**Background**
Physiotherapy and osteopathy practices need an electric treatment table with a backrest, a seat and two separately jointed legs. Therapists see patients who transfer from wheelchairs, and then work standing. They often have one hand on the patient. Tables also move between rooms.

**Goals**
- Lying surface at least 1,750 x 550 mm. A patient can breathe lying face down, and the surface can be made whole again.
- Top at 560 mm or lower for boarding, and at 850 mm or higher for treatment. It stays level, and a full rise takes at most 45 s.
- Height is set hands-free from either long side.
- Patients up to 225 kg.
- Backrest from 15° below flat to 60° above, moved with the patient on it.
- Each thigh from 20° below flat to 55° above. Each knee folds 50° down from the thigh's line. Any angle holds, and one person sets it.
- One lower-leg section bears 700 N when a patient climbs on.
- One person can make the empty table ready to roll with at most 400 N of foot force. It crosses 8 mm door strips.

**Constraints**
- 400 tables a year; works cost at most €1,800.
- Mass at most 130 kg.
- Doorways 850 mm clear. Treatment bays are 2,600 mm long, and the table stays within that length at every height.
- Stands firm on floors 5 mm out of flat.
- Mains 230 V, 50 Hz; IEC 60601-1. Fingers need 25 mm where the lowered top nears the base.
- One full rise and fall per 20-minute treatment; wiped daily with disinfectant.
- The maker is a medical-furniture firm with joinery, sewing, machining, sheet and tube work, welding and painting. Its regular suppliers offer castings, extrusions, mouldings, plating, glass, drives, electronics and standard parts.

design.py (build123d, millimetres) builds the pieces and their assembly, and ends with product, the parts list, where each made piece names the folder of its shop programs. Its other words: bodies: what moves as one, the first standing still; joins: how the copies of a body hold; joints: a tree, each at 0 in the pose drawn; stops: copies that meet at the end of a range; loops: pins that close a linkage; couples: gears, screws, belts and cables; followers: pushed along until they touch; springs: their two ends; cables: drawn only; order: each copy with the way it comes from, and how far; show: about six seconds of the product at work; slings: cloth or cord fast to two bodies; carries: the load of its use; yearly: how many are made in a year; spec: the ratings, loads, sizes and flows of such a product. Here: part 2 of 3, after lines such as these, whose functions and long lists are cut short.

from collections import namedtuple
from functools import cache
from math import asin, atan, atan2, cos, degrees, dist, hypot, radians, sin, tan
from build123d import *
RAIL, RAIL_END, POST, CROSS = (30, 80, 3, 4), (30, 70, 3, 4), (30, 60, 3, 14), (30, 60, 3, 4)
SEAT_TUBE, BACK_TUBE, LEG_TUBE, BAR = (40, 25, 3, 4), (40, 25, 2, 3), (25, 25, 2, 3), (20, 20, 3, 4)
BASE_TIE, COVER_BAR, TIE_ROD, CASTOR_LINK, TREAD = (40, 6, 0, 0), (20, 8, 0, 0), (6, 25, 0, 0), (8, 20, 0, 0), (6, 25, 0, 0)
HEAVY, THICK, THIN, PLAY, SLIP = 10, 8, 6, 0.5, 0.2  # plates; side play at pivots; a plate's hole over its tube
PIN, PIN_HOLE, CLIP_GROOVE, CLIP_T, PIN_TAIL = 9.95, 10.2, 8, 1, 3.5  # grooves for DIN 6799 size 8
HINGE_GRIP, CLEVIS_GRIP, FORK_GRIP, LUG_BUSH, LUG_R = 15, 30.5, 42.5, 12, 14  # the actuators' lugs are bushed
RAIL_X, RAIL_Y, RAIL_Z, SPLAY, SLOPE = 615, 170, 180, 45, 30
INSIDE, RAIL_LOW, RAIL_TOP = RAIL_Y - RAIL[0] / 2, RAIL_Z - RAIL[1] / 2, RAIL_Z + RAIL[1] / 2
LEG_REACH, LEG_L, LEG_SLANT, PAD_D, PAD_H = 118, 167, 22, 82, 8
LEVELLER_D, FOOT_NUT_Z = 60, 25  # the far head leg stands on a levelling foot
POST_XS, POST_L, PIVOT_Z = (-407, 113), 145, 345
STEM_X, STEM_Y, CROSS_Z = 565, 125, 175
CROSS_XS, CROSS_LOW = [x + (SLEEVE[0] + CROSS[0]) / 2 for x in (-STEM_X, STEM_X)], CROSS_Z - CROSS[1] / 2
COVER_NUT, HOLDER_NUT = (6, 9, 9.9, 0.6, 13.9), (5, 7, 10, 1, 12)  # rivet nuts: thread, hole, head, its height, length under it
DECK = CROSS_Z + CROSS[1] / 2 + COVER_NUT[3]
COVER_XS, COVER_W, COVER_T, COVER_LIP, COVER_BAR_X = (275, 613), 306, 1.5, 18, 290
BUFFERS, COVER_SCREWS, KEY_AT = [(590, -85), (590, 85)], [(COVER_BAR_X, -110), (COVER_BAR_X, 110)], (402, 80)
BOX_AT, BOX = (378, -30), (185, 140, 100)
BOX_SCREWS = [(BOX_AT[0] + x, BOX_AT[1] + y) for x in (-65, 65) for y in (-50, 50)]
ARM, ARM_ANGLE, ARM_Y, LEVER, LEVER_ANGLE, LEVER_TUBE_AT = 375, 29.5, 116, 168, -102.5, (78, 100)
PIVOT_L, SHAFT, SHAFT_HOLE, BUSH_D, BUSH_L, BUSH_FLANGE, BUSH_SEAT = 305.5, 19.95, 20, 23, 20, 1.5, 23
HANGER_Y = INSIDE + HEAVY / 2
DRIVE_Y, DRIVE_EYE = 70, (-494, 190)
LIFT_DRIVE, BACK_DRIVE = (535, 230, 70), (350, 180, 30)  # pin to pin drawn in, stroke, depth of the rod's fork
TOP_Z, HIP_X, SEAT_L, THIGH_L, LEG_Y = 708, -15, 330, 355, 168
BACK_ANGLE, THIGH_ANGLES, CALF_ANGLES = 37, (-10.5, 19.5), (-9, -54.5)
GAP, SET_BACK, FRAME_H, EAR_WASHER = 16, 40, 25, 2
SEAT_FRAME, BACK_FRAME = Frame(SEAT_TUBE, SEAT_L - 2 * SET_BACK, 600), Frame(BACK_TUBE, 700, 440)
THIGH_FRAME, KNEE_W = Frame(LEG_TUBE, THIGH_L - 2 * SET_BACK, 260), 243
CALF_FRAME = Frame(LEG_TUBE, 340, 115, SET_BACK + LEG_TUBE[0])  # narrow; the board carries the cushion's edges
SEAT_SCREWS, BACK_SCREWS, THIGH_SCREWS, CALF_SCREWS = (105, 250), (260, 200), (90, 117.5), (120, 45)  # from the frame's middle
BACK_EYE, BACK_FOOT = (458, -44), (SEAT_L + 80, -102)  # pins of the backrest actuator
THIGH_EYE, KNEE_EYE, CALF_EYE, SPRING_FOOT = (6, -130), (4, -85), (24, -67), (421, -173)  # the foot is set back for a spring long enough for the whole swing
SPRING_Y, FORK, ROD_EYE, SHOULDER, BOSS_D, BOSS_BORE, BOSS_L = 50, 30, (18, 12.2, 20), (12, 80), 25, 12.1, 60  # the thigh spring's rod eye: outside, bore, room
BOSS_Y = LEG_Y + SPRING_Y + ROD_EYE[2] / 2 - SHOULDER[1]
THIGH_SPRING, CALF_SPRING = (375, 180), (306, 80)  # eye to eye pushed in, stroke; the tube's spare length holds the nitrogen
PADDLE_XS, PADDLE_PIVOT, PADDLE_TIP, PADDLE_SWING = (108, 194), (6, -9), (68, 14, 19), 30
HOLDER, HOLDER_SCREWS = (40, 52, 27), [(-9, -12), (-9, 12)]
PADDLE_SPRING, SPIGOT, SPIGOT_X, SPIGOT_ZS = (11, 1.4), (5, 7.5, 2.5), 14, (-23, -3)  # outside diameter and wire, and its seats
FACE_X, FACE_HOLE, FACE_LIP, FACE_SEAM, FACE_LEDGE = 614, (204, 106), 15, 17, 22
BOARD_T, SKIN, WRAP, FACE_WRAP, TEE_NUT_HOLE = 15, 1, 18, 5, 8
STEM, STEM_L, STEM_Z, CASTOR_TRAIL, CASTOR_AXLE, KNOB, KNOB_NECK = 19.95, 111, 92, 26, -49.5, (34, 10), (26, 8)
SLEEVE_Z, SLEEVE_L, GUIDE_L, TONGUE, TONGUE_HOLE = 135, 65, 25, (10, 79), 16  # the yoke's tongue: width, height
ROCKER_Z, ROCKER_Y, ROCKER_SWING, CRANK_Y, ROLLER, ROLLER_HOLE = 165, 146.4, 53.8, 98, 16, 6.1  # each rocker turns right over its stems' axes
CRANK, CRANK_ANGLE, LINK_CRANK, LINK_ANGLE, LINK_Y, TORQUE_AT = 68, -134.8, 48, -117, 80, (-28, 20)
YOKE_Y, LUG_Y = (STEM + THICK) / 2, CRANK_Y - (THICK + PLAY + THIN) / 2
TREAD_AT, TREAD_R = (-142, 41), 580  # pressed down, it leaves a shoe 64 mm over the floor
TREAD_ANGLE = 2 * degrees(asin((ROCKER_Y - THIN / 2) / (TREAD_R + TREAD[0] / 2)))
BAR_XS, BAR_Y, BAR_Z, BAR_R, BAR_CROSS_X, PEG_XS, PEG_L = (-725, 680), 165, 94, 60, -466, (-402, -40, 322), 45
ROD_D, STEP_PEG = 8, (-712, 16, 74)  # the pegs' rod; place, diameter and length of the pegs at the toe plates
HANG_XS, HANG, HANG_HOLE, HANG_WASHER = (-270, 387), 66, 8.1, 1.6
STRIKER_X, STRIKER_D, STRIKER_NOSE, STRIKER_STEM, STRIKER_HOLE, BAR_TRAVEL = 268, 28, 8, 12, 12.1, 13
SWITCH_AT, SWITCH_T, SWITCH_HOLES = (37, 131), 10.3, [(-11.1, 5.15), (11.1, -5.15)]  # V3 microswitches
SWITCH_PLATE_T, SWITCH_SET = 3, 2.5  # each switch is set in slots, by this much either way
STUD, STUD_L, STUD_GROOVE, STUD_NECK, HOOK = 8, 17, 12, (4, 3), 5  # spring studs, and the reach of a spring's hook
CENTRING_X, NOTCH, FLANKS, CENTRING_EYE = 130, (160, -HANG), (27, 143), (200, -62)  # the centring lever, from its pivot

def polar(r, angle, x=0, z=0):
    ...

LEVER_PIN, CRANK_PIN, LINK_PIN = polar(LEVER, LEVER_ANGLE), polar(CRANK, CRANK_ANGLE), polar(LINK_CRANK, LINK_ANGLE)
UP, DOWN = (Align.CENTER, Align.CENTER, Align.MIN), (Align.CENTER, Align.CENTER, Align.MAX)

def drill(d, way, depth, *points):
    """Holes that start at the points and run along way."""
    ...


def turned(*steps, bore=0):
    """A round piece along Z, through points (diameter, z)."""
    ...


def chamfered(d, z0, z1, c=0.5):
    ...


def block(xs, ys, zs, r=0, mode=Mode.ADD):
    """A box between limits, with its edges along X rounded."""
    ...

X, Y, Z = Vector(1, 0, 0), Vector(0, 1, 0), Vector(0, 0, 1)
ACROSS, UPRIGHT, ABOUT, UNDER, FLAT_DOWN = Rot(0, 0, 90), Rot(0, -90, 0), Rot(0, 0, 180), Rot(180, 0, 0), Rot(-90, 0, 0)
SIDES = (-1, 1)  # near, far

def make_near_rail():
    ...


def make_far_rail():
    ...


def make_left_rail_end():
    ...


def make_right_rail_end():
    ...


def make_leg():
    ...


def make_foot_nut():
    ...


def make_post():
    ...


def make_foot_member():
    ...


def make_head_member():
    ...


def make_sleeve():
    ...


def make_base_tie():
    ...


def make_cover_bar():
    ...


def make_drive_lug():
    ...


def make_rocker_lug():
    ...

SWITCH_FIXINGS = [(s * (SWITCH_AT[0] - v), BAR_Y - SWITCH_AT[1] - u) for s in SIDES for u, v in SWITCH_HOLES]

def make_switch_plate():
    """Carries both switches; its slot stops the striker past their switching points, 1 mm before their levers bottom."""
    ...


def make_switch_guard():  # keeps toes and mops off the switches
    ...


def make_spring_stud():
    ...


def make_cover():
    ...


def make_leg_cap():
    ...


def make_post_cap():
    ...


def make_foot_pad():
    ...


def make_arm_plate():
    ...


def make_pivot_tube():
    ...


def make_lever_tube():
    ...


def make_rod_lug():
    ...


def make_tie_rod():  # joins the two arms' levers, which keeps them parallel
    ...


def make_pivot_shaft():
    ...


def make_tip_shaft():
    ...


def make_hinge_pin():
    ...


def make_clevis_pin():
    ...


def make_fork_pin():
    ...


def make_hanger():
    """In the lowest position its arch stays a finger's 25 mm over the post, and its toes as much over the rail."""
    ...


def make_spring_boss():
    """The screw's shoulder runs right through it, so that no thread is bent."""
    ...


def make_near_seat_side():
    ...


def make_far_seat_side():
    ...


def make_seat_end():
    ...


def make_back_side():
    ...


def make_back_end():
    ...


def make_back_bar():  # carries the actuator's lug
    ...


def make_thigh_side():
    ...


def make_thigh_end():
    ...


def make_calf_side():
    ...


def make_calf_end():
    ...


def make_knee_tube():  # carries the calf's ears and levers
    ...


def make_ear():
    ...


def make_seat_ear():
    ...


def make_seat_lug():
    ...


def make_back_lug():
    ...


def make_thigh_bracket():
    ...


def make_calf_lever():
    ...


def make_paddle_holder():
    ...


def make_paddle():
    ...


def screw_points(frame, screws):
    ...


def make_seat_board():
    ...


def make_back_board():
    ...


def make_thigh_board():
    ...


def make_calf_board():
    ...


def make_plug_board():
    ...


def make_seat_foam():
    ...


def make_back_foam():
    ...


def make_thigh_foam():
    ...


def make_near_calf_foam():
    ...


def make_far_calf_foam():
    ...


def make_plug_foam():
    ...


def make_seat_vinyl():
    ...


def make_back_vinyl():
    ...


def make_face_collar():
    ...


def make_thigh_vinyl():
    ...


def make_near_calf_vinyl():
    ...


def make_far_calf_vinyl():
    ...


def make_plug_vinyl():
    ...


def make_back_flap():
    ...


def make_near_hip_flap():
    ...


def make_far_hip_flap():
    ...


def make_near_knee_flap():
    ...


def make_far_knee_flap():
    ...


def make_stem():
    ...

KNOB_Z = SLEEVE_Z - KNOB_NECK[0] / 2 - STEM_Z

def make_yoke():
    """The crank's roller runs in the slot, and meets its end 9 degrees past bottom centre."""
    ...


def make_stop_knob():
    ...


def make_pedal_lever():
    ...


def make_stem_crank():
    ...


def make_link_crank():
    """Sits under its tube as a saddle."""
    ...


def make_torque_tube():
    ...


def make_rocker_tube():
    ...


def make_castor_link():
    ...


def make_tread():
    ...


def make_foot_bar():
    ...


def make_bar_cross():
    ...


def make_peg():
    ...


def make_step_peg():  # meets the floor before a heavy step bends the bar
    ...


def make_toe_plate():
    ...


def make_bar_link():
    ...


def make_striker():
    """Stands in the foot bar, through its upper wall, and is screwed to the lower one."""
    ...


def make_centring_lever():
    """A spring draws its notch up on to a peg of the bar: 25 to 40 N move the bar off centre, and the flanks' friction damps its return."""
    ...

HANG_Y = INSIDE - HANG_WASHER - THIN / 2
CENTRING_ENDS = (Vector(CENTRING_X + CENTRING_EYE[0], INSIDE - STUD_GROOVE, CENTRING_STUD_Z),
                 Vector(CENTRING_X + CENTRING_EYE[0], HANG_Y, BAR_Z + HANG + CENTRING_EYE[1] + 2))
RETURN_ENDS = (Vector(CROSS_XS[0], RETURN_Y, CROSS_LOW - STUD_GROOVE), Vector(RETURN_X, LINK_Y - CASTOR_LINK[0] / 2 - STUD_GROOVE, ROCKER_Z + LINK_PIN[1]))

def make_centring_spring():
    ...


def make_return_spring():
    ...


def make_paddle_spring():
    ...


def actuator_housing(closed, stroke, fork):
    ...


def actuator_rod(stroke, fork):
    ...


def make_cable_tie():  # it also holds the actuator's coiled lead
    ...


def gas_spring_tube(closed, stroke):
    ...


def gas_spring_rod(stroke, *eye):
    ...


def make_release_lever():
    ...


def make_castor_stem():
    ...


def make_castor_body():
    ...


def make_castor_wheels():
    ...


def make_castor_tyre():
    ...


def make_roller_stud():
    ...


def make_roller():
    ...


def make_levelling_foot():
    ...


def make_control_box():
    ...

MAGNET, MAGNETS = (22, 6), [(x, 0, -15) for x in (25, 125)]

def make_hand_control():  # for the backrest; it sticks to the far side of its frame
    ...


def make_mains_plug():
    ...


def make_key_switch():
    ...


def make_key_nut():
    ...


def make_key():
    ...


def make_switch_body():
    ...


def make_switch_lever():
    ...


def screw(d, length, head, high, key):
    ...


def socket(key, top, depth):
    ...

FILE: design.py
def shoulder_screw(d, length, thread, reach, head, high):
    with BuildPart() as part:  # ISO 7379
        add(turned((thread - 1.5, -reach), (thread, 0.8 - reach), (thread, 0), (d, 0), (d, length), (head, length), (head, length + high - 0.6), (head - 1.2, length + high)))
        socket(d / 2, length + high, 0.6 * high)
    return part.part


def washer(bore, d, t):
    return turned((d, 0), (d, t), bore=bore)

def lock_nut(d, flats, hexagon, high):
    with BuildPart() as nut:
        with BuildSketch():
            RegularPolygon(flats / 2, 6, major_radius=False)
        extrude(amount=hexagon)
        Cylinder(0.45 * flats, high, align=UP)
        drill(d, Z, high, (0, 0, 0))
    return nut.part


def clip(groove, d, t):
    with BuildPart() as ring:
        add(washer(groove, d, t))
        block((0, d), (-0.41 * groove, 0.41 * groove), (0, t), mode=Mode.SUBTRACT)
    return ring.part


def make_bush():  # 0.1 oversize as sold and drawn as pressed in
    return turned((BUSH_D - 1.4, -BUSH_L), (BUSH_D, 1.2 - BUSH_L), (BUSH_D, 0), (30, 0), (30, BUSH_FLANGE), bore=20)


def wrapped_bush(bore, d, length):  # drawn as pressed in
    return turned(*chamfered(d, 0, length, 0.4), bore=bore)


def make_tee_nut():
    return turned((7.7, -10.7), (7.7, 0), (19, 0), (19, 1.3), bore=6)


def rivet_nut(d, hole, head, high, length):  # without the collar that setting folds up behind the wall
    with BuildPart() as nut:
        add(turned((hole - 0.8, -length), (hole, 0.4 - length), (hole, 0), (head, 0), (head, high), bore=d))
        drill(0.8 * hole, -Z, high + length - d - 0.5, (0, 0, high))
    return nut.part


def make_paddle_pin():
    groove = -HOLDER[1] - 0.65
    return turned((3.4, -55), (4, -54.7), (4, groove), (3.2, groove), (3.2, -HOLDER[1]), (4, -HOLDER[1]), (4, 0), (6, 0), (6, 1))


def make_buffer():
    return turned((5, -18), (6, -17.5), (6, 0), (20, 0), (20, 10), (16, 13))


# ---- Places

def tilt(x, y, z, angle=0):
    """A place whose x axis rises by angle."""
    return Pos(x, y, z) * Rot(0, -angle, 0)


def facing(side, x, y, z):
    """A place at side * y, whose z axis points out to that side."""
    return Pos(x, side * y, z) * Rot(-90 * side, 0, 0)


def point(place, x=0, y=0, z=0):
    return (place * Pos(x, y, z)).position


def strut(a, b):
    """The places of a strut's two eyes, both along it."""
    angle = degrees(atan2(b.Z - a.Z, b.X - a.X))
    return tilt(*a, angle), tilt(*b, angle)


def frame_places(section, frame):
    """Sides and ends of a mitred frame."""
    middle, x, y = section * Pos(frame.start + frame.length / 2, 0, -FRAME_H / 2), (frame.length - frame.tube[0]) / 2, (frame.width - frame.tube[0]) / 2
    return [middle * Pos(0, -y), middle * Pos(0, y) * ABOUT], [middle * Pos(s * x, 0) * Rot(0, 0, s * 90) for s in SIDES]


CORNERS = [Pos(sx * RAIL_X, sy * RAIL_Y) * Rot(0, 0, sy * (90 - sx * (90 - SPLAY))) for sx, sy in ((1, 1), (-1, -1), (1, -1), (-1, 1))]
FEET = [corner * Pos(LEG_REACH, 0) for corner in CORNERS]
POSTS = [Pos(x, s * RAIL_Y, RAIL_TOP) for x in POST_XS for s in SIDES]
ARMS = [tilt(x, 0, PIVOT_Z, ARM_ANGLE) for x in POST_XS]
AXES = [arm * Pos(x, 0) for arm in ARMS for x in (0, ARM)]  # foot pivot, foot tip, head pivot, head tip
SHAFT_ENDS = [at * facing(s, 0, y, 0) for at, y in zip(AXES, [RAIL_Y + POST[0] / 2, HANGER_Y + HEAVY / 2] * 2) for s in SIDES]
BUSHES = [at * facing(s, 0, PIVOT_L / 2, 0) for at in AXES for s in SIDES]
LEVER_ENDS = [Pos(point(arm, LEVER_PIN[0], 0, LEVER_PIN[1])) for arm in ARMS]

SEAT = Pos(HIP_X, 0, TOP_Z)
BACK = SEAT * tilt(SEAT_L, 0, 0, BACK_ANGLE)
HIPS = [SEAT * Pos(0, s * LEG_Y) * ABOUT for s in SIDES]
THIGHS = [hip * tilt(0, 0, 0, angle) for hip, angle in zip(HIPS, THIGH_ANGLES)]
KNEES = [thigh * Pos(THIGH_L, 0) for thigh in THIGHS]
CALVES = [knee * tilt(0, 0, 0, angle) for knee, angle in zip(KNEES, CALF_ANGLES)]
PLUG = BACK * Pos(FACE_X, 0, BOARD_T + 2 * SKIN)
SECTIONS = [(SEAT, SEAT_FRAME, SEAT_SCREWS), (BACK, BACK_FRAME, BACK_SCREWS),
            *[(at, THIGH_FRAME, THIGH_SCREWS) for at in THIGHS], *[(at, CALF_FRAME, CALF_SCREWS) for at in CALVES]]
FIXINGS = [at * Pos(*p) for at, frame, screws in SECTIONS for p in screw_points(frame, screws)]
HINGES = [at * facing(s, 0, frame.width / 2, 0) for at, frame in [(BACK, BACK_FRAME), *[(at, THIGH_FRAME) for at in THIGHS + KNEES]] for s in SIDES]
EARS = [at * Pos(0, s * (width + THIN) / 2) for at, width in [(BACK, BACK_FRAME.width), *[(at, THIGH_FRAME.width) for pair in zip(THIGHS, [k * ABOUT for k in KNEES]) for at in pair],
                                                              *[(at, KNEE_W) for at in CALVES]] for s in SIDES]
SEAT_EARS = [at * Pos(0, s * ((frame.width - THIN) / 2 - EAR_WASHER - PLAY)) for at, frame in
             [(SEAT * Pos(SEAT_L, 0) * ABOUT, BACK_FRAME), *[(hip * ABOUT, THIGH_FRAME) for hip in HIPS]] for s in SIDES]
THIGH_FORKS, CALF_FORKS = [[at * Pos(0, -s * SPRING_Y) for at, s in zip(places, SIDES)] for places in (THIGHS, CALVES)]


def eye(place, at):
    return point(place, at[0], 0, at[1])


LIFT_STRUT = strut(Vector(DRIVE_EYE[0], DRIVE_Y, DRIVE_EYE[1]), point(LEVER_ENDS[1], y=DRIVE_Y))
BACK_STRUT = strut(eye(BACK, BACK_EYE), eye(SEAT, BACK_FOOT))
THIGH_STRUTS = [strut(eye(fork, THIGH_EYE), eye(SEAT * Pos(0, s * (LEG_Y + SPRING_Y)), SPRING_FOOT)) for fork, s in zip(THIGH_FORKS, SIDES)]
CALF_STRUTS = [strut(eye(calf, CALF_EYE), eye(thigh, KNEE_EYE)) for calf, thigh in zip(CALF_FORKS, THIGH_FORKS)]
HEADS = [rod for _, rod in THIGH_STRUTS + CALF_STRUTS]
SPRING_BOSSES = [SEAT * facing(s, SPRING_FOOT[0], BOSS_Y, SPRING_FOOT[1]) for s in SIDES]
HOLDERS = [SEAT * Pos(x, s * (SEAT_FRAME.width - SEAT_TUBE[0]) / 2, -FRAME_H - HOLDER_NUT[3]) * Rot(0, 0, s * 90) for x in PADDLE_XS[::-1] for s in SIDES]
HOLDER_FIXINGS = [at * Pos(*p) * UNDER for at in HOLDERS for p in HOLDER_SCREWS]
PADDLE_PINS = [at * facing(s, PADDLE_PIVOT[0], HOLDER[1] / 2, PADDLE_PIVOT[1]) for at, s in zip(HOLDERS, (1, -1, -1, 1))]

ROCKERS = [Pos(s * STEM_X, 0, ROCKER_Z) for s in SIDES]
ROLLERS = [at * facing(s, CRANK_PIN[0], CRANK_Y + THICK / 2, CRANK_PIN[1]) for at in ROCKERS for s in SIDES]
STEMS = [Pos(sx * STEM_X, sy * STEM_Y, STEM_Z) for sx in SIDES for sy in SIDES]
SLEEVES = [at * Pos(0, 0, SLEEVE_Z - STEM_Z) for at in STEMS]
CASTORS = [stem * ABOUT for stem in STEMS]
AXLES = [at * facing(1, CASTOR_TRAIL, 0, CASTOR_AXLE) for at in CASTORS]

BAR_PIVOTS = [facing(s, x, RAIL_Y + RAIL[0] / 2 - 40, BAR_Z + HANG) for x in HANG_XS for s in SIDES]
BAR_HANGERS = [facing(s, x, BAR_Y + BAR[0] / 2 - 30, BAR_Z) for x in HANG_XS for s in SIDES]
CENTRING = Pos(CENTRING_X, HANG_Y, BAR_Z + HANG)
CENTRING_PIVOT = facing(1, CENTRING_X, RAIL_Y + RAIL[0] / 2 - 40, BAR_Z + HANG)
PEGS = [*[tilt(x, s * BAR_Y, BAR_Z - BAR[1] / 2, -90) for s in SIDES for x in PEG_XS], Pos(CENTRING_X + NOTCH[0], BAR_Y - BAR[0] / 2, BAR_Z) * ABOUT * ACROSS]
LINK_SCREWS = [*BAR_PIVOTS, *BAR_HANGERS, CENTRING_PIVOT]
LOCK_NUTS = [at * UNDER for at in LINK_SCREWS + [roller * Pos(0, 0, -THICK) for roller in ROLLERS]]
SWITCH_PLATE, SWITCH_Z = Pos(STRIKER_X, -BAR_Y, RAIL_LOW), RAIL_LOW - SWITCH_PLATE_T
SWITCHES = [Plane((STRIKER_X + s * SWITCH_AT[0], -SWITCH_AT[1], SWITCH_Z - SWITCH_T * (s < 0)), x_dir=-Y, z_dir=-s * Z).location for s in SIDES]

SWITCH_NUTS, GUARD_DROP = [SWITCH_PLATE * Pos(*p) for p in SWITCH_FIXINGS], SWITCH_PLATE_T + SWITCH_T + COVER_T

STUDS = [Pos(RETURN_ENDS[0] + Z * STUD_GROOVE) * UNDER, *[Pos(p + Y * STUD_GROOVE) * facing(-1, 0, 0, 0) for p in (CENTRING_ENDS[0], RETURN_ENDS[1])]]
SPRINGS = [Plane(a, z_dir=b - a).location * Pos(0, 0, HOOK) for a, b in (CENTRING_ENDS, RETURN_ENDS)]

HINGE_PINS = [*[at * Pos(0, 0, THIN) for at in HINGES],
              *[at * facing(s, 0, ARM_Y + THICK / 2 + PLAY / 2 + THIN, 0) for at in LEVER_ENDS for s in SIDES],
              *[at * facing(-s, 0, THIN / 2 - LUG_Y, 0) for at in ROCKERS for s in SIDES],
              *[at * facing(-1, LINK_PIN[0], THIN + PLAY / 2 + THICK / 2 - LINK_Y, LINK_PIN[1]) for at in ROCKERS]]
CLEVIS_PINS = [at * facing(-1, 0, 15, 0) for at in LIFT_STRUT + BACK_STRUT]
FORK_PINS = [at * facing(s, 0, FORK / 2 + THIN, 0) for s, thigh, calf in zip(SIDES, THIGH_STRUTS, CALF_STRUTS) for at in (thigh[0], calf[1], calf[0])]
CLIPS = [at * Pos(0, 0, -grip - CLIP_T - 0.05) for places, grip in ((HINGE_PINS, HINGE_GRIP), (CLEVIS_PINS, CLEVIS_GRIP), (FORK_PINS, FORK_GRIP)) for at in places]
SMALL_SCREWS = [*[Pos(*p, DECK + COVER_T) for p in COVER_SCREWS + BOX_SCREWS], Pos(STRIKER_X, -BAR_Y, BAR_Z - BAR[1] / 2) * UNDER]
KEY = Pos(*KEY_AT, DECK + COVER_T)
HAND_CONTROL, MAINS_PLUG = BACK * Pos(150, (BACK_FRAME.width + MAGNET[1]) / 2), Pos(690, 120, 0) * Rot(0, 0, 20)


def placed(piece, places):
    return [place * piece for place in places]


if __name__ == "__main__":
    seat_sides, seat_ends = frame_places(SEAT, SEAT_FRAME)
    back_sides, back_ends = frame_places(BACK, BACK_FRAME)
    assembly = Compound(children=[
        Pos(0, -RAIL_Y, RAIL_Z) * make_near_rail(),  # Near rail
        Pos(0, RAIL_Y, RAIL_Z) * make_far_rail(),  # Far rail
        *placed(make_left_rail_end(), [at * tilt(0, 0, RAIL_Z, -SLOPE) for at in CORNERS[:2]]),  # Left rail end
        *placed(make_right_rail_end(), [at * tilt(0, 0, RAIL_Z, -SLOPE) for at in CORNERS[2:]]),  # Right rail end
        *placed(make_leg(), [at * Pos(0, 0, PAD_H) * UPRIGHT for at in FEET]),  # Leg
        *placed(make_leg_cap(), [at * Pos(0, 0, PAD_H + LEG_L) for at in FEET]),  # Leg cap
        *placed(make_foot_pad(), FEET[1:]),  # Foot pad
        FEET[0] * Pos(0, 0, FOOT_NUT_Z + HEAVY / 2) * FLAT_DOWN * make_foot_nut(),  # Foot nut
        FEET[0] * make_levelling_foot(),  # Levelling foot
        *placed(make_post(), [at * UPRIGHT for at in POSTS]),  # Post
        *placed(make_post_cap(), [at * Pos(0, 0, POST_L) for at in POSTS]),  # Post cap
        Pos(CROSS_XS[0], 0, CROSS_Z) * ACROSS * make_foot_member(),  # Foot member
        Pos(CROSS_XS[1], 0, CROSS_Z) * ACROSS * make_head_member(),  # Head member
        *placed(make_sleeve(), [at * UPRIGHT for at in SLEEVES]),  # Sleeve
        *placed(wrapped_bush(20, BUSH_D, GUIDE_L), [at * Pos(0, 0, z) for z in (0, SLEEVE_L - GUIDE_L) for at in SLEEVES]),  # Stem bush
        Pos(0, 0, RAIL_LOW - BASE_TIE[1] / 2) * ACROSS * make_base_tie(),  # Base tie
        Pos(COVER_BAR_X, 0, DECK - COVER_BAR[1] / 2) * ACROSS * make_cover_bar(),  # Cover bar
        Pos(DRIVE_EYE[0], DRIVE_Y, DRIVE_EYE[1]) * make_drive_lug(),  # Drive lug
        *placed(make_rocker_lug(), [at * Pos(0, s * LUG_Y) for at in ROCKERS for s in SIDES]),  # Rocker lug
        SWITCH_PLATE * Pos(0, 0, -SWITCH_PLATE_T / 2) * FLAT_DOWN * make_switch_plate(),  # Switch plate
        *placed(make_spring_stud(), STUDS),  # Spring stud
        Pos(0, 0, DECK) * make_cover(),  # Cover

        *placed(make_arm_plate(), [arm * Pos(0, s * ARM_Y) for arm in ARMS for s in SIDES]),  # Arm plate
        *placed(make_pivot_tube(), [at * ACROSS for at in AXES]),  # Pivot tube
        *placed(make_lever_tube(), [arm * tilt(0, 0, 0, LEVER_ANGLE) * Pos(r, 0) * ACROSS for arm, r in zip(ARMS, LEVER_TUBE_AT)]),  # Lever tube
        ARMS[1] * tilt(0, DRIVE_Y, 0, LEVER_ANGLE) * Pos(LEVER_TUBE_AT[1], 0) * make_rod_lug(),  # Rod lug
        *placed(make_tie_rod(), [LEVER_ENDS[0] * Pos(0, s * (ARM_Y + (THICK + PLAY + THIN) / 2)) for s in SIDES]),  # Tie rod
        *placed(make_pivot_shaft(), [at * facing(-1, 0, 0, 0) for at in AXES[::2]]),  # Pivot shaft
        *placed(make_tip_shaft(), [at * facing(-1, 0, 0, 0) for at in AXES[1::2]]),  # Tip shaft
        *placed(make_bush(), BUSHES),  # Bush
        *placed(washer(8.4, 24, 2), SHAFT_ENDS),  # Shaft washer
        *placed(screw(8, 20, 14, 4.4, 5), [at * Pos(0, 0, 2) for at in SHAFT_ENDS]),  # Shaft screw
        LIFT_STRUT[0] * actuator_housing(*LIFT_DRIVE),  # Lift actuator
        LIFT_STRUT[1] * actuator_rod(*LIFT_DRIVE[1:]),  # Lift actuator rod
        *placed(make_cable_tie(), [LIFT_STRUT[0] * Pos(x, 0) for x in (115, 265, 440)]),  # Cable tie
        *placed(wrapped_bush(10, LUG_BUSH, THICK), [at * facing(1, 0, -THICK / 2, 0) for at in LIFT_STRUT + BACK_STRUT]),  # Lug bush

        *placed(make_hanger(), [SEAT * Pos(0, s * HANGER_Y) for s in SIDES]),  # Hanger
        *placed(make_spring_boss(), SPRING_BOSSES),  # Spring boss
        seat_sides[0] * make_near_seat_side(),  # Near seat side
        seat_sides[1] * make_far_seat_side(),  # Far seat side
        *placed(make_seat_end(), seat_ends),  # Seat end
        *placed(make_seat_ear(), SEAT_EARS),  # Seat ear
        SEAT * make_seat_lug(),  # Seat lug
        *placed(make_back_side(), back_sides),  # Back side
        *placed(make_back_end(), back_ends),  # Back end
        BACK * Pos(BACK_EYE[0] + BACK_TUBE[0] / 2, 0, -FRAME_H / 2) * ACROSS * make_back_bar(),  # Back bar
        BACK * make_back_lug(),  # Back lug
        *placed(make_thigh_side(), [p for at in THIGHS for p in frame_places(at, THIGH_FRAME)[0]]),  # Thigh side
        *placed(make_thigh_end(), [p for at in THIGHS for p in frame_places(at, THIGH_FRAME)[1]]),  # Thigh end
        *placed(make_thigh_bracket(), [at * Pos(0, s * (FORK + THIN) / 2) for at in THIGH_FORKS for s in SIDES]),  # Thigh bracket
        *placed(make_calf_side(), [p for at in CALVES for p in frame_places(at, CALF_FRAME)[0]]),  # Calf side
        *placed(make_calf_end(), [p for at in CALVES for p in frame_places(at, CALF_FRAME)[1]]),  # Calf end
        *placed(make_knee_tube(), [at * Pos(SET_BACK + LEG_TUBE[0] / 2, 0, -FRAME_H / 2) * ACROSS for at in CALVES]),  # Knee tube
        *placed(make_calf_lever(), [at * Pos(0, s * (FORK + THIN) / 2) for at in CALF_FORKS for s in SIDES]),  # Calf lever
        *placed(make_ear(), EARS),  # Ear
        *placed(washer(10.5, 20, EAR_WASHER), [at * Pos(0, 0, -EAR_WASHER) for at in HINGES]),  # Hinge washer
        *placed(make_hinge_pin(), HINGE_PINS),  # Hinge pin
        *placed(make_clevis_pin(), CLEVIS_PINS),  # Clevis pin
        *placed(make_fork_pin(), FORK_PINS),  # Fork pin
        *placed(clip(CLIP_GROOVE, 16, CLIP_T), CLIPS),  # Clip
        BACK_STRUT[0] * actuator_housing(*BACK_DRIVE),  # Back actuator
        BACK_STRUT[1] * actuator_rod(*BACK_DRIVE[1:]),  # Back actuator rod
        *placed(gas_spring_tube(*THIGH_SPRING), [at for at, _ in THIGH_STRUTS]),  # Thigh gas spring
        *placed(gas_spring_rod(THIGH_SPRING[1], *ROD_EYE), HEADS[:2]),  # Thigh gas spring rod
        *placed(make_release_lever(), HEADS[:2]),  # Thigh release lever
        *placed(gas_spring_tube(*CALF_SPRING), [at for at, _ in CALF_STRUTS]),  # Calf gas spring
        *placed(gas_spring_rod(CALF_SPRING[1]), HEADS[2:]),  # Calf gas spring rod
        *placed(make_release_lever(), HEADS[2:]),  # Calf release lever
        *placed(shoulder_screw(*SHOULDER, 10, 16, 18, 8), SPRING_BOSSES),  # Spring screw
        *placed(lock_nut(10, 16, 8.4, 11.4), [at * UNDER for at in SPRING_BOSSES]),  # Spring nut
        *placed(make_paddle_holder(), HOLDERS),  # Paddle holder
        *placed(make_paddle(), HOLDERS),  # Paddle
        *placed(make_paddle_spring(), [at * Pos(SPIGOT_X, 0, SPIGOT_ZS[0]) for at in HOLDERS]),  # Paddle spring
        *placed(make_paddle_pin(), PADDLE_PINS),  # Paddle pin
        *placed(clip(3.2, 7, 0.6), [at * Pos(0, 0, -HOLDER[1] - 0.62) for at in PADDLE_PINS]),  # Paddle clip
        *placed(rivet_nut(*HOLDER_NUT), [at * Pos(0, 0, -HOLDER_NUT[3]) for at in HOLDER_FIXINGS]),  # Holder nut
        *placed(screw(5, 16, 9.5, 2.75, 3), [at * Pos(0, 0, 3) for at in HOLDER_FIXINGS]),  # Holder screw

        SEAT * make_seat_board(),  # Seat board
        SEAT * make_seat_foam(),  # Seat foam
        SEAT * make_seat_vinyl(),  # Seat vinyl
        BACK * make_back_board(),  # Back board
        BACK * make_back_foam(),  # Back foam
        BACK * make_back_vinyl(),  # Back vinyl
        BACK * make_face_collar(),  # Face collar
        *placed(make_thigh_board(), THIGHS),  # Thigh board
        *placed(make_thigh_foam(), THIGHS),  # Thigh foam
        *placed(make_thigh_vinyl(), THIGHS),  # Thigh vinyl
        *placed(make_calf_board(), [CALVES[0], CALVES[1] * Pos(0, 0, BOARD_T) * UNDER]),  # Calf board
        CALVES[0] * make_near_calf_foam(),  # Near calf foam
        CALVES[0] * make_near_calf_vinyl(),  # Near calf vinyl
        CALVES[1] * make_far_calf_foam(),  # Far calf foam
        CALVES[1] * make_far_calf_vinyl(),  # Far calf vinyl
        PLUG * make_plug_board(),  # Plug board
        PLUG * make_plug_foam(),  # Plug foam
        PLUG * make_plug_vinyl(),  # Plug vinyl
        SEAT * Pos(SEAT_L, 0) * make_back_flap(),  # Back flap
        HIPS[0] * make_near_hip_flap(),  # Near hip flap
        HIPS[1] * make_far_hip_flap(),  # Far hip flap
        KNEES[0] * make_near_knee_flap(),  # Near knee flap
        KNEES[1] * make_far_knee_flap(),  # Far knee flap
        *placed(make_tee_nut(), [at * Pos(0, 0, BOARD_T) for at in FIXINGS]),  # Tee nut
        *placed(screw(6, 16, 10.5, 3.3, 4), [at * Pos(*p, -frame.tube[2]) * UNDER for at, frame, screws in SECTIONS for p in screw_points(frame, screws)]),  # Cushion screw

        *placed(make_stem(), STEMS),  # Stem
        *placed(make_yoke(), [at * Pos(0, -s * YOKE_Y) for at, s in zip(STEMS, SIDES * 2)]),  # Yoke
        *placed(make_stop_knob(), [at * facing(s, 0, STEM / 2, KNOB_Z) for at, s in zip(STEMS, SIDES * 2)]),  # Stop knob

        *placed(make_pedal_lever(), [ROCKERS[0] * Pos(0, s * ROCKER_Y) for s in SIDES]),  # Pedal lever
        *placed(make_stem_crank(), [at * Pos(0, s * CRANK_Y) for at in ROCKERS for s in SIDES]),  # Stem crank
        *placed(make_link_crank(), [at * Pos(0, LINK_Y - (THICK + PLAY + THIN) / 2) for at in ROCKERS]),  # Link crank

        ROCKERS[0] * Pos(TORQUE_AT[0], 0, TORQUE_AT[1]) * ACROSS * make_torque_tube(),  # Torque tube
        ROCKERS[1] * Pos(TORQUE_AT[0], 0, TORQUE_AT[1]) * ACROSS * make_rocker_tube(),  # Rocker tube
        ROCKERS[0] * Pos(LINK_PIN[0], LINK_Y, LINK_PIN[1]) * make_castor_link(),  # Castor link
        ROCKERS[0] * Pos(TREAD_AT[0] + polar(TREAD_R, TREAD_ANGLE / 2)[0], 0, TREAD_AT[1]) * Rot(0, 0, 180 - TREAD_ANGLE / 2) * make_tread(),  # Tread
        *placed(make_roller_stud(), ROLLERS),  # Roller stud
        *placed(make_roller(), ROLLERS),  # Roller
        *placed(make_castor_stem(), CASTORS),  # Castor stem
        *placed(make_castor_body(), CASTORS),  # Castor body
        *placed(make_castor_wheels(), AXLES),  # Castor wheels
        *placed(make_castor_tyre(), [at * Pos(0, 0, s * 20) for at in AXLES for s in SIDES]),  # Castor tyre
        SPRINGS[1] * make_return_spring(),  # Return spring

        Pos(0, 0, BAR_Z) * make_foot_bar(),  # Foot bar
        Pos(BAR_CROSS_X, 0, BAR_Z) * ACROSS * make_bar_cross(),  # Bar cross
        *placed(make_peg(), PEGS),  # Peg
        *placed(make_step_peg(), [Pos(STEP_PEG[0], s * BAR_Y, BAR_Z - BAR[1] / 2 - STEP_PEG[2]) for s in SIDES]),  # Step peg
        *placed(make_toe_plate(), [Pos(BAR_XS[0] - THIN / 2, s * BAR_Y, BAR_Z) * Rot(0, 0, -s * 90) for s in SIDES]),  # Toe plate
        *placed(make_bar_link(), [Pos(x, s * HANG_Y, BAR_Z + HANG) for x in HANG_XS for s in SIDES]),  # Bar link
        *placed(shoulder_screw(8, 40, 6, 11, 13, 5.5), BAR_PIVOTS + [CENTRING_PIVOT]),  # Upper link screw
        *placed(shoulder_screw(8, 30, 6, 11, 13, 5.5), BAR_HANGERS),  # Lower link screw
        *placed(washer(8.4, 16, HANG_WASHER), [at * Pos(0, 0, z) for at in LINK_SCREWS for z in (10 - HANG_WASHER, 0)]),  # Link washer
        *placed(lock_nut(6, 10, 5.2, 7), LOCK_NUTS),  # Lock nut
        Pos(STRIKER_X, -BAR_Y, BAR_Z - BAR[1] / 2 + BAR[2]) * make_striker(),  # Striker
        CENTRING * make_centring_lever(),  # Centring lever
        SPRINGS[0] * make_centring_spring(),  # Centring spring
        *placed(make_switch_body(), SWITCHES),  # Switch
        *placed(make_switch_lever(), SWITCHES),  # Switch lever
        SWITCH_PLATE * Pos(0, 0, COVER_T / 2 - GUARD_DROP) * FLAT_DOWN * make_switch_guard(),  # Switch guard
        *placed(screw(3, 20, 5.7, 1.65, 2), [at * Pos(0, 0, -GUARD_DROP) * UNDER for at in SWITCH_NUTS]),  # Switch screw
        *placed(lock_nut(3, 5.5, 2.4, 4), SWITCH_NUTS),  # Switch nut

        Pos(*BOX_AT, DECK) * make_control_box(),  # Control box
        *placed(screw(5, 12, 9.5, 2.75, 3), SMALL_SCREWS),  # Small screw
        *placed(rivet_nut(*COVER_NUT), [Pos(*p, DECK - COVER_NUT[3]) for p in BUFFERS]),  # Cover nut
        *placed(make_buffer(), [Pos(*p, DECK + COVER_T) for p in BUFFERS]),  # Buffer
        KEY * make_key_switch(),  # Key switch
        KEY * Pos(0, 0, -COVER_T) * make_key_nut(),  # Key switch nut
        KEY * make_key(),  # Key
        HAND_CONTROL * make_hand_control(),  # Hand control
        *placed(Cylinder(MAGNET[0] / 2, MAGNET[1]), [HAND_CONTROL * facing(1, *p) for p in MAGNETS]),  # Magnet
        MAINS_PLUG * make_mains_plug(),  # Mains plug
    ])


# ---- The product

def made(material, finish, *names):
    return {name: {"folder": name.lower().replace(" ", "_"), "material": material, "finish": finish} for name in names}


def unit(sold_as, *parts, **more):
    """A bought unit; each part is (name, material, finish, grams)."""
    return {name: {"bought": sold_as, "material": material, "finish": finish, "grams": grams, **more} for name, material, finish, grams in parts}


def thread(male, d, pitch, a, b):
    return {"male": male, "d": d, "pitch": pitch, "from": a, "to": b}


S235, S355, WHITE, BLUE, ZINC = "mild steel S235", "structural steel S355", "#f4f4f2 paint", "#2f50ad plastic", "zinc steel"
FLAKE = "zinc flake steel"  # screws of class 12.9 take a flake coat to ISO 10683, which brings no hydrogen into them
LINED = "mild steel strip with sintered bronze and PTFE lining"
PADS = ("Seat", "Back", "Thigh", "Near calf", "Far calf", "Plug")
FLAPS = ("Back flap", "Near hip flap", "Far hip flap", "Near knee flap", "Far knee flap")
pieces = {
    **made(S235, WHITE, "Near rail", "Far rail", "Left rail end", "Right rail end", "Leg", "Post", "Foot member", "Head member", "Sleeve",
           "Base tie", "Cover bar", "Foot nut", "Torque tube", "Rocker tube", "Tread", "Castor link", "Spring stud"),
    **made(S355, WHITE, "Drive lug", "Switch plate", "Arm plate", "Pivot tube", "Lever tube", "Rod lug", "Hanger", "Spring boss", "Near seat side", "Far seat side", "Seat end",
           "Seat ear", "Seat lug", "Back side", "Back end", "Back bar", "Back lug", "Thigh side", "Thigh end", "Thigh bracket", "Calf side", "Calf end",
           "Knee tube", "Calf lever", "Ear", "Rocker lug", "Pedal lever", "Stem crank", "Link crank"),
    **made(S235, ZINC, "Tie rod", "Stem", "Stop knob", "Bar link"),
    **made(S355, ZINC, "Yoke"),
    **made(S355, "chrome", "Foot bar", "Bar cross", "Peg", "Step peg", "Toe plate"),
    **made("steel C45", ZINC, "Pivot shaft", "Tip shaft", "Hinge pin", "Fork pin"),
    **made("alloy steel 42CrMo4", ZINC, "Clevis pin"),
    **made("stainless steel 304", "stainless steel", "Cover", "Switch guard"),
    **made("spring steel", ZINC, "Centring spring", "Return spring"),
    **made("spring steel", "blackened steel", "Paddle spring"),
    **made("acetal (POM)", "white plastic", "Centring lever"),
    **made("TPE", "#8e8e8c plastic", "Leg cap", "Post cap"),
    **made("rubber EPDM", "#8e8e8c plastic", "Foot pad"),
    **made("PA6-GF30", "black plastic", "Paddle", "Paddle holder"),
    **made("steel C45", "blackened steel", "Striker"),
    **made("plywood", "beech", "Seat board", "Back board", "Thigh board", "Calf board", "Plug board"),
    **made("foam", "#e8e2c8 plastic", *[f"{pad} foam" for pad in PADS]),
    **made("fabric", BLUE, *[f"{pad} vinyl" for pad in PADS], "Face collar", *FLAPS),  # PVC-coated cloth
    # Screws in steel threads and the castors' stems go in with thread lock; listed without it
    **{name: {"bought": size, "finish": ZINC} for name, size in {
        "Shaft screw": "ISO7380 M8x20", "Cushion screw": "ISO7380 M6x16", "Small screw": "ISO7380 M5x12", "Holder screw": "ISO7380 M5x16",
        "Switch screw": "ISO7380 M3x20", "Switch nut": "ISO10511 M3", "Lock nut": "ISO7040 M6", "Spring nut": "ISO7040 M10", "Clip": "DIN6799 8", "Paddle clip": "DIN6799 3.2"}.items()},
    "Hinge washer": {"bought": "NYLON M10"}, "Link washer": {"bought": "NYLON M8"},
    **unit("large or penny washer ISO7093 M8, 24 x 2, zinc steel", ("Shaft washer", "mild steel", ZINC, 6)),
    **unit("flanged plain bush 20 x 23 x 21.5, flange 30, plastic", ("Bush", "filled pa6 with solid lubricant", "light grey plastic", 4)),
    **unit("tee nut M6 x 12, four prongs, steel", ("Tee nut", "mild steel", ZINC, 4.4), threads=[thread(False, 6, 1, [0, 0, -10.7], [0, 0, 1.3])]),
    **unit("wrapped composite bush 20 x 23 x 25", ("Stem bush", LINED, "tin-plated steel", 19)),
    **unit("wrapped composite bush 10 x 12 x 8", ("Lug bush", LINED, "tin-plated steel", 2)),
    **unit("cam follower KR16, needle roller 16 x 11, stud M6, sealed", ("Roller stud", "bearing steel 100Cr6", "steel", 8), threads=[thread(True, 6, 1, [0, 0, -8], [0, 0, -16])]),
    **unit("cam follower KR16, needle roller 16 x 11, stud M6, sealed", ("Roller", "bearing steel 100Cr6", "steel", 11)),
    **unit("levelling foot 60, stud M10 x 40 with a nylon locking patch, rubber sole, 3000 N", ("Levelling foot", "pa6 and zinc steel", "#8e8e8c plastic", 65), threads=[thread(True, 10, 1.5, [0, 0, 14], [0, 0, 54])]),
    **unit("rubber-coated pot magnet 22 x 6, 58 N", ("Magnet", "neodymium and steel in a TPE coat", "black plastic", 13)),
    **unit("shoulder screw 12 x 80, M10, ISO 7379, 12.9, zinc flake", ("Spring screw", "alloy steel 12.9", FLAKE, 93), threads=[thread(True, 10, 1.5, [0, 0, 0], [0, 0, -16])]),
    **unit("shoulder screw 8 x 40, M6, ISO 7379, 12.9, zinc flake", ("Upper link screw", "alloy steel 12.9", FLAKE, 23), threads=[thread(True, 6, 1, [0, 0, 0], [0, 0, -11])]),
    **unit("shoulder screw 8 x 30, M6, ISO 7379, 12.9, zinc flake", ("Lower link screw", "alloy steel 12.9", FLAKE, 19), threads=[thread(True, 6, 1, [0, 0, 0], [0, 0, -11])]),
    **unit("rubber bump stop 20 x 13, stud M6 x 18", ("Buffer", "steel and rubber", "black plastic", 10), threads=[thread(True, 6, 1, [0, 0, 0], [0, 0, -18])]),
    **unit("blind rivet nut M6, reduced head, sheet 0.5-3, steel", ("Cover nut", ZINC, ZINC, 3.4), threads=[thread(False, 6, 1, [0, 0, -7.4], [0, 0, -13.9])]),
    **unit("blind rivet nut M5, flat head, sheet 0.5-3, steel", ("Holder nut", ZINC, ZINC, 2), threads=[thread(False, 5, 0.8, [0, 0, -6.5], [0, 0, -12])]),
    **unit("headed pin 4 x 55 with a groove for DIN 6799 size 3.2, steel", ("Paddle pin", "steel C45", ZINC, 6)),
    **unit("cable tie 4 x 200", ("Cable tie", "pa6", "white plastic", 1), flexible=True),
    **unit("electric linear actuator 24 V 7 A, 10000 N, 5.5 mm/s, stroke 230, self-locking, push only, with safety nut and end switches",
           ("Lift actuator", "aluminium and pa6", "#8b8d8e plastic", 3200), ("Lift actuator rod", "stainless steel", "stainless steel", 700)),
    **unit("electric linear actuator 24 V 4 A, 6000 N, 5 mm/s, stroke 180, self-locking, with end switches",
           ("Back actuator", "aluminium and pa6", "#8b8d8e plastic", 2300), ("Back actuator rod", "stainless steel", "stainless steel", 500)),
    **unit("lockable gas spring 10/28, stroke 180, 400 N out and 800 N in, 1 mm cable release with adjuster, holds 6000 N in push, overrides at 400 N in pull",
           ("Thigh gas spring", "steel, painted", "black paint", 460), ("Thigh gas spring rod", "steel", ZINC, 250), ("Thigh release lever", "zinc steel", ZINC, 10)),
    **unit("lockable gas spring 10/28, stroke 80, 200 N, 1 mm cable release with adjuster, holds 10000 N in push, overrides at 400 N in pull",
           ("Calf gas spring", "steel, painted", "black paint", 360), ("Calf gas spring rod", "steel", "blackened steel", 170), ("Calf release lever", "zinc steel", ZINC, 10)),
    **unit("medical double castor 75, threaded stem M10 x 15, 75 kg", ("Castor stem", "zinc steel", ZINC, 35), threads=[thread(True, 10, 1.5, [0, 0, 0], [0, 0, 15])]),
    **unit("medical double castor 75, threaded stem M10 x 15, 75 kg", ("Castor body", "pa6", "#dcdcda plastic", 60), ("Castor wheels", "pa6", "#e8e8e6 plastic", 80),
           ("Castor tyre", "polyurethane", "dark grey plastic", 15)),
    **unit("snap-action limit switch, V3 size, sealed IP67 with potted leads, 50 mm blade, 5 A 250 V", ("Switch", "pbt", "black plastic", 6), ("Switch lever", "stainless steel 304", "stainless steel", 1)),
    **unit("lock-out switch with key, 22 mm, off and on, 24 V DC 10 A", ("Key switch", "zinc alloy", "chrome", 40), threads=[thread(True, 22, 1.5, [0, 0, 0], [0, 0, -16])]),
    **unit("lock-out switch with key, 22 mm, off and on, 24 V DC 10 A", ("Key switch nut", "pa6", "grey plastic", 3), threads=[thread(False, 22, 1.5, [0, 0, -5], [0, 0, 0])]),
    **unit("lock-out switch with key, 22 mm, off and on, 24 V DC 10 A", ("Key", "zinc alloy", "black plastic", 15)),
    **unit("control box, power supply 230 V to 24 V 200 W, class II, 2 channels that run one at a time, with fuse, thermal fuse and cord grip", ("Control box", "abs", "#8b8d8e plastic", 2800),
           threads=[thread(False, 5, 0.8, [x - BOX_AT[0], y - BOX_AT[1], 0], [x - BOX_AT[0], y - BOX_AT[1], -14]) for x, y in BOX_SCREWS]),
    **unit("hand control 24 V, 4 buttons", ("Hand control", "abs", "light grey plastic", 120)),
    **unit("moulded mains plug CEE 7/16, 250 V 2.5 A, on a cord 2 x 0.75 mm2", ("Mains plug", "pvc", "grey plastic", 25)),
}


def n(name, *numbers):
    """Names of copies."""
    return [f"{name}-{k}" for k in numbers or (1,)]


def lot(i, **counts):
    """The i-th set of copies of several pieces, with so many of each in a set."""
    return [f"{name.replace('_', ' ')}-{i * count + k + 1}" for name, count in counts.items() for k in range(count)]


def pinned(name, *numbers):
    """Pins with their clips."""
    return n(name, *numbers) + n("Clip", *[k + FIRST_CLIP[name] for k in numbers])


def shaft_set(i):
    return n(("Pivot shaft", "Tip shaft")[i % 2], i // 2 + 1) + lot(i, Shaft_washer=2, Shaft_screw=2)


FIRST_CLIP = {"Hinge pin": 0, "Clevis pin": len(HINGE_PINS), "Fork pin": len(HINGE_PINS + CLEVIS_PINS)}
PINS = {"Hinge pin": HINGE_PINS, "Clevis pin": CLEVIS_PINS, "Fork pin": FORK_PINS}
HANDS, ENDS = ("near", "far"), ("foot", "head")
CUSHIONS = [(f"{wood} board-{i}", f"{pad} foam-{k}", f"{pad} vinyl-{k}") for wood, i, pad, k in (
    ("Seat", 1, "Seat", 1), ("Back", 1, "Back", 1), ("Thigh", 1, "Thigh", 1), ("Thigh", 2, "Thigh", 2),
    ("Calf", 1, "Near calf", 1), ("Calf", 2, "Far calf", 1), ("Plug", 1, "Plug", 1))]
UPHOLSTERY = [[*CUSHIONS[i], *lot(i, Tee_nut=4, Cushion_screw=4)] for i in range(6)]
RELEASES = [(f"{hand} {part.lower()}", part, i + 1) for part in ("Thigh", "Calf") for i, hand in enumerate(HANDS)]
FLAP_SPANS = [(f"{FLAPS[0]}-1", "upper", "back", 0, 1), *[(f"{FLAPS[1 + i]}-1", "upper", f"{hand} thigh", 0, 2 + i) for i, hand in enumerate(HANDS)],
              *[(f"{FLAPS[3 + i]}-1", f"{hand} thigh", f"{hand} calf", 2 + i, 4 + i) for i, hand in enumerate(HANDS)]]

bodies = {
    "base": [],
    "foot arm": lot(0, Arm_plate=2, Pivot_tube=2, Lever_tube=1, Bush=4) + pinned("Hinge pin", 11, 12),
    "head arm": lot(1, Arm_plate=2, Pivot_tube=2, Lever_tube=1, Bush=4) + n("Rod lug") + n("Lug bush", 2) + pinned("Hinge pin", 13, 14) + pinned("Clevis pin", 2),
    **{f"{hand} tie rod": lot(i, Tie_rod=1) for i, hand in enumerate(HANDS)},
    "lift actuator": lot(0, Lift_actuator=1, Cable_tie=3), "lift rod": n("Lift actuator rod"),
    "upper": lot(0, Hanger=2, Spring_boss=2, Spring_screw=2, Spring_nut=2, Near_seat_side=1, Far_seat_side=1, Seat_end=2, Seat_ear=6, Seat_lug=1, Hinge_washer=6)
    + shaft_set(1) + shaft_set(3) + pinned("Hinge pin", *range(1, 7)) + pinned("Clevis pin", 4) + n("Lug bush", 4)
    + lot(0, Paddle_holder=4, Paddle_spring=4, Paddle_pin=4, Paddle_clip=4, Holder_nut=8, Holder_screw=8) + UPHOLSTERY[0] + [f"{name}-1" for name in FLAPS[:3]],
    "back": lot(0, Back_side=2, Back_end=2, Back_bar=1, Back_lug=1, Ear=2, Hand_control=1, Magnet=2) + pinned("Clevis pin", 3) + n("Lug bush", 3) + n("Face collar") + UPHOLSTERY[1],
    "face plug": list(CUSHIONS[6]),
    "back actuator": n("Back actuator"), "back rod": n("Back actuator rod"),
    "pedal": lot(0, Pedal_lever=2, Stem_crank=2, Link_crank=1, Torque_tube=1, Tread=1, Roller_stud=2)
    + n("Lock nut", 10, 11) + pinned("Hinge pin", 15, 16, 19),
    "head rocker": n("Rocker tube") + lot(1, Stem_crank=2, Link_crank=1, Roller_stud=2) + n("Lock nut", 12, 13) + pinned("Hinge pin", 17, 18, 20),
    "castor link": n("Castor link") + n("Spring stud", 3),
    "foot bar": lot(0, Foot_bar=1, Bar_cross=1, Peg=7, Step_peg=2, Toe_plate=2, Striker=1, Lower_link_screw=4) + lot(1, Link_washer=8, Lock_nut=4) + n("Small screw", 7),
    "centring lever": n("Centring lever"),
    "up lever": n("Switch lever", 2), "down lever": n("Switch lever", 1), "key": n("Key"),
}
for i, hand in enumerate(HANDS):
    bodies[f"{hand} thigh"] = (lot(i, Thigh_side=2, Thigh_end=2, Thigh_bracket=2) + n("Ear", *range(3 + 4 * i, 7 + 4 * i)) + lot(3 + i, Hinge_washer=2) + n(FLAPS[3 + i])
                               + pinned("Hinge pin", 7 + 2 * i, 8 + 2 * i) + pinned("Fork pin", 1 + 3 * i, 2 + 3 * i) + UPHOLSTERY[2 + i])
    bodies[f"{hand} calf"] = lot(i, Calf_side=2, Calf_end=2, Knee_tube=1, Calf_lever=2) + lot(5 + i, Ear=2) + pinned("Fork pin", 3 + 3 * i) + UPHOLSTERY[4 + i]
for i, (name, part, k) in enumerate(RELEASES):
    bodies |= {f"{name} spring": n(f"{part} gas spring", k), f"{name} rod": n(f"{part} gas spring rod", k),
               f"{name} release": n(f"{part} release lever", k), f"{name} paddle": lot(i, Paddle=1)}
for i in range(4):
    bodies |= {f"stem {i + 1}": lot(i, Stem=1, Yoke=1, Stop_knob=1, Castor_stem=1), f"castor {i + 1}": lot(i, Castor_body=1),
               f"wheels {i + 1}": lot(i, Castor_wheels=1, Castor_tyre=2), f"roller {i + 1}": lot(i, Roller=1), f"link {i + 1}": lot(i, Bar_link=1)}


def joined(how, first, second):
    """Each of the first copies with each of the second."""
    return [[a, b, how] for a in first for b in second]


def paired(how, first, second):
    return [[a, b, how] for a, b in zip(first, second)]


RAILS, SEAT_SIDES, FOUR = ["Near rail-1", "Far rail-1"], ["Near seat side-1", "Far seat side-1"], (1, 2, 3, 4)
RAIL_ENDS = n("Left rail end", 1, 2) + n("Right rail end", 1, 2)
joins = [  # welds are MIG fillets; the spring studs are stud-welded
    *paired("weld", RAIL_ENDS, RAILS[::-1] + RAILS), *paired("weld", RAIL_ENDS, n("Leg", *FOUR)),
    *paired("weld", RAILS * 2, n("Post", *FOUR)), ["Leg-1", "Foot nut-1", "weld"],
    *joined("weld", RAILS, lot(0, Foot_member=1, Head_member=1, Base_tie=1, Cover_bar=1)),
    *joined("weld", n("Foot member"), lot(0, Sleeve=2, Rocker_lug=2, Drive_lug=1, Spring_stud=1)), *joined("weld", n("Head member"), lot(1, Sleeve=2, Rocker_lug=2)),
    *joined("weld", RAILS[:1], n("Switch plate")), ["Spring stud-2", "Far rail-1", "weld"],
    *paired("press", n("Leg", *FOUR, 2, 3, 4) + n("Post", *FOUR) + n("Sleeve", *FOUR) * 2, lot(0, Leg_cap=4, Foot_pad=3, Post_cap=4, Stem_bush=8)),
    *paired("press", lot(0, Drive_lug=1, Rod_lug=1, Back_lug=1, Seat_lug=1), n("Lug bush", *FOUR)),
    *[j for i in (0, 1) for j in joined("weld", lot(i, Arm_plate=2), lot(i, Pivot_tube=2, Lever_tube=1))], ["Lever tube-2", "Rod lug-1", "weld"],

    *[j for i in range(4) for j in joined("press", lot(i, Pivot_tube=1), lot(i, Bush=2))],
    *joined("tie", n("Cable tie", 1, 2, 3), n("Lift actuator")),
    *joined("weld", n("Seat end", 1, 2), SEAT_SIDES + n("Hanger", 1, 2)), *paired("weld", n("Hanger", 1, 2), n("Spring boss", 1, 2)),
    *joined("weld", n("Seat end", 1), n("Seat ear", 3, 4, 5, 6) + n("Seat lug")), *joined("weld", n("Seat end", 2), lot(0, Seat_ear=2, Seat_lug=1)),
    *joined("weld", n("Back side", 1, 2), lot(0, Back_end=2, Back_bar=1)), ["Back bar-1", "Back lug-1", "weld"],
    *paired("weld", n("Back side", 1, 2) + n("Thigh side", 1, 2, 2, 1, 3, 4, 4, 3) + n("Knee tube", 1, 1, 2, 2), n("Ear", *range(1, 15))),
    *[j for i in (0, 1) for j in joined("weld", lot(i, Thigh_end=2), lot(i, Thigh_side=2, Thigh_bracket=2))
      + joined("weld", lot(i, Calf_end=2), lot(i, Calf_side=2)) + joined("weld", lot(i, Knee_tube=1), lot(2 * i, Calf_end=1) + lot(i, Calf_lever=2))],
    *[j for i in range(4) for j in joined("crimp", [SEAT_SIDES[i % 2]], lot(i, Holder_nut=2))], *joined("crimp", n("Head member"), n("Cover nut", 1, 2)),
    # The foam is glued, but the vinyl is stapled under the board and the tee nuts hold by their prongs
    *[j for i, (wood, *soft) in enumerate(CUSHIONS) for j in joined("glue", [wood], soft) + joined("press", [wood], lot(i, Tee_nut=4 * (i < 6)))],
    *[[name, CUSHIONS[k][2], "sew"] for name, _, _, *both in FLAP_SPANS for k in both], ["Face collar-1", "Back vinyl-1", "sew"], ["Back board-1", "Face collar-1", "glue"],
    *paired("weld", n("Stem", *FOUR) * 2, lot(0, Yoke=4, Stop_knob=4)),
    *joined("weld", n("Torque tube"), lot(0, Pedal_lever=2, Stem_crank=2, Link_crank=1)),
    *joined("weld", n("Rocker tube"), lot(1, Stem_crank=2, Link_crank=1)),

    *joined("weld", n("Tread"), n("Pedal lever", 1, 2)), ["Castor link-1", "Spring stud-3", "weld"],
    *joined("weld", n("Foot bar"), lot(0, Bar_cross=1, Peg=7, Step_peg=2, Toe_plate=2)),
    *joined("glue", n("Hand control"), n("Magnet", 1, 2)), *joined("magnet", n("Magnet", 1, 2), n("Back side", 2)),
]


def hinge(name, on, moves, at, axis=Y, **more):
    return {"name": name, "type": "hinge", "on": on, "moves": moves, "at": at.position, "axis": axis, **more}


def pivot(moves, on, at, axis=Y, **more):
    return hinge(moves + " pivot", on, moves, at, axis, **more)


def span(places):
    return (places[1].position - places[0].position).length


def ram(name, on, moves, places, size, **more):
    """The slide of an actuator or gas spring, which its own screw or valve holds."""
    shut = size[0] - span(places)
    return {"name": name, "type": "slide", "on": on, "moves": moves, "at": places[1].position, "axis": places[0].x_axis.direction,
            "range": [shut, shut + size[1]], "holds_by": [bodies[on][0], bodies[moves][0]], **more}


def loop(first, second, at, **more):
    return {"between": [first, second], "at": at.position, "axis": Y, **more}


BAR_SWING = degrees(asin(BAR_TRAVEL / HANG))
LEVEL = {  # the strokes that lay the leg sections flat
    **{f"{hand} thigh": dist((-THIGH_EYE[0], THIGH_EYE[1]), SPRING_FOOT) - span(at) for hand, at in zip(HANDS, THIGH_STRUTS)},
    **{f"{hand} calf": dist((THIGH_L + CALF_EYE[0], CALF_EYE[1]), KNEE_EYE) - span(at) for hand, at in zip(HANDS, CALF_STRUTS)}}
FLAT = {**LEVEL, "backrest": dist((SEAT_L + BACK_EYE[0], BACK_EYE[1]), BACK_FOOT) - span(BACK_STRUT)}
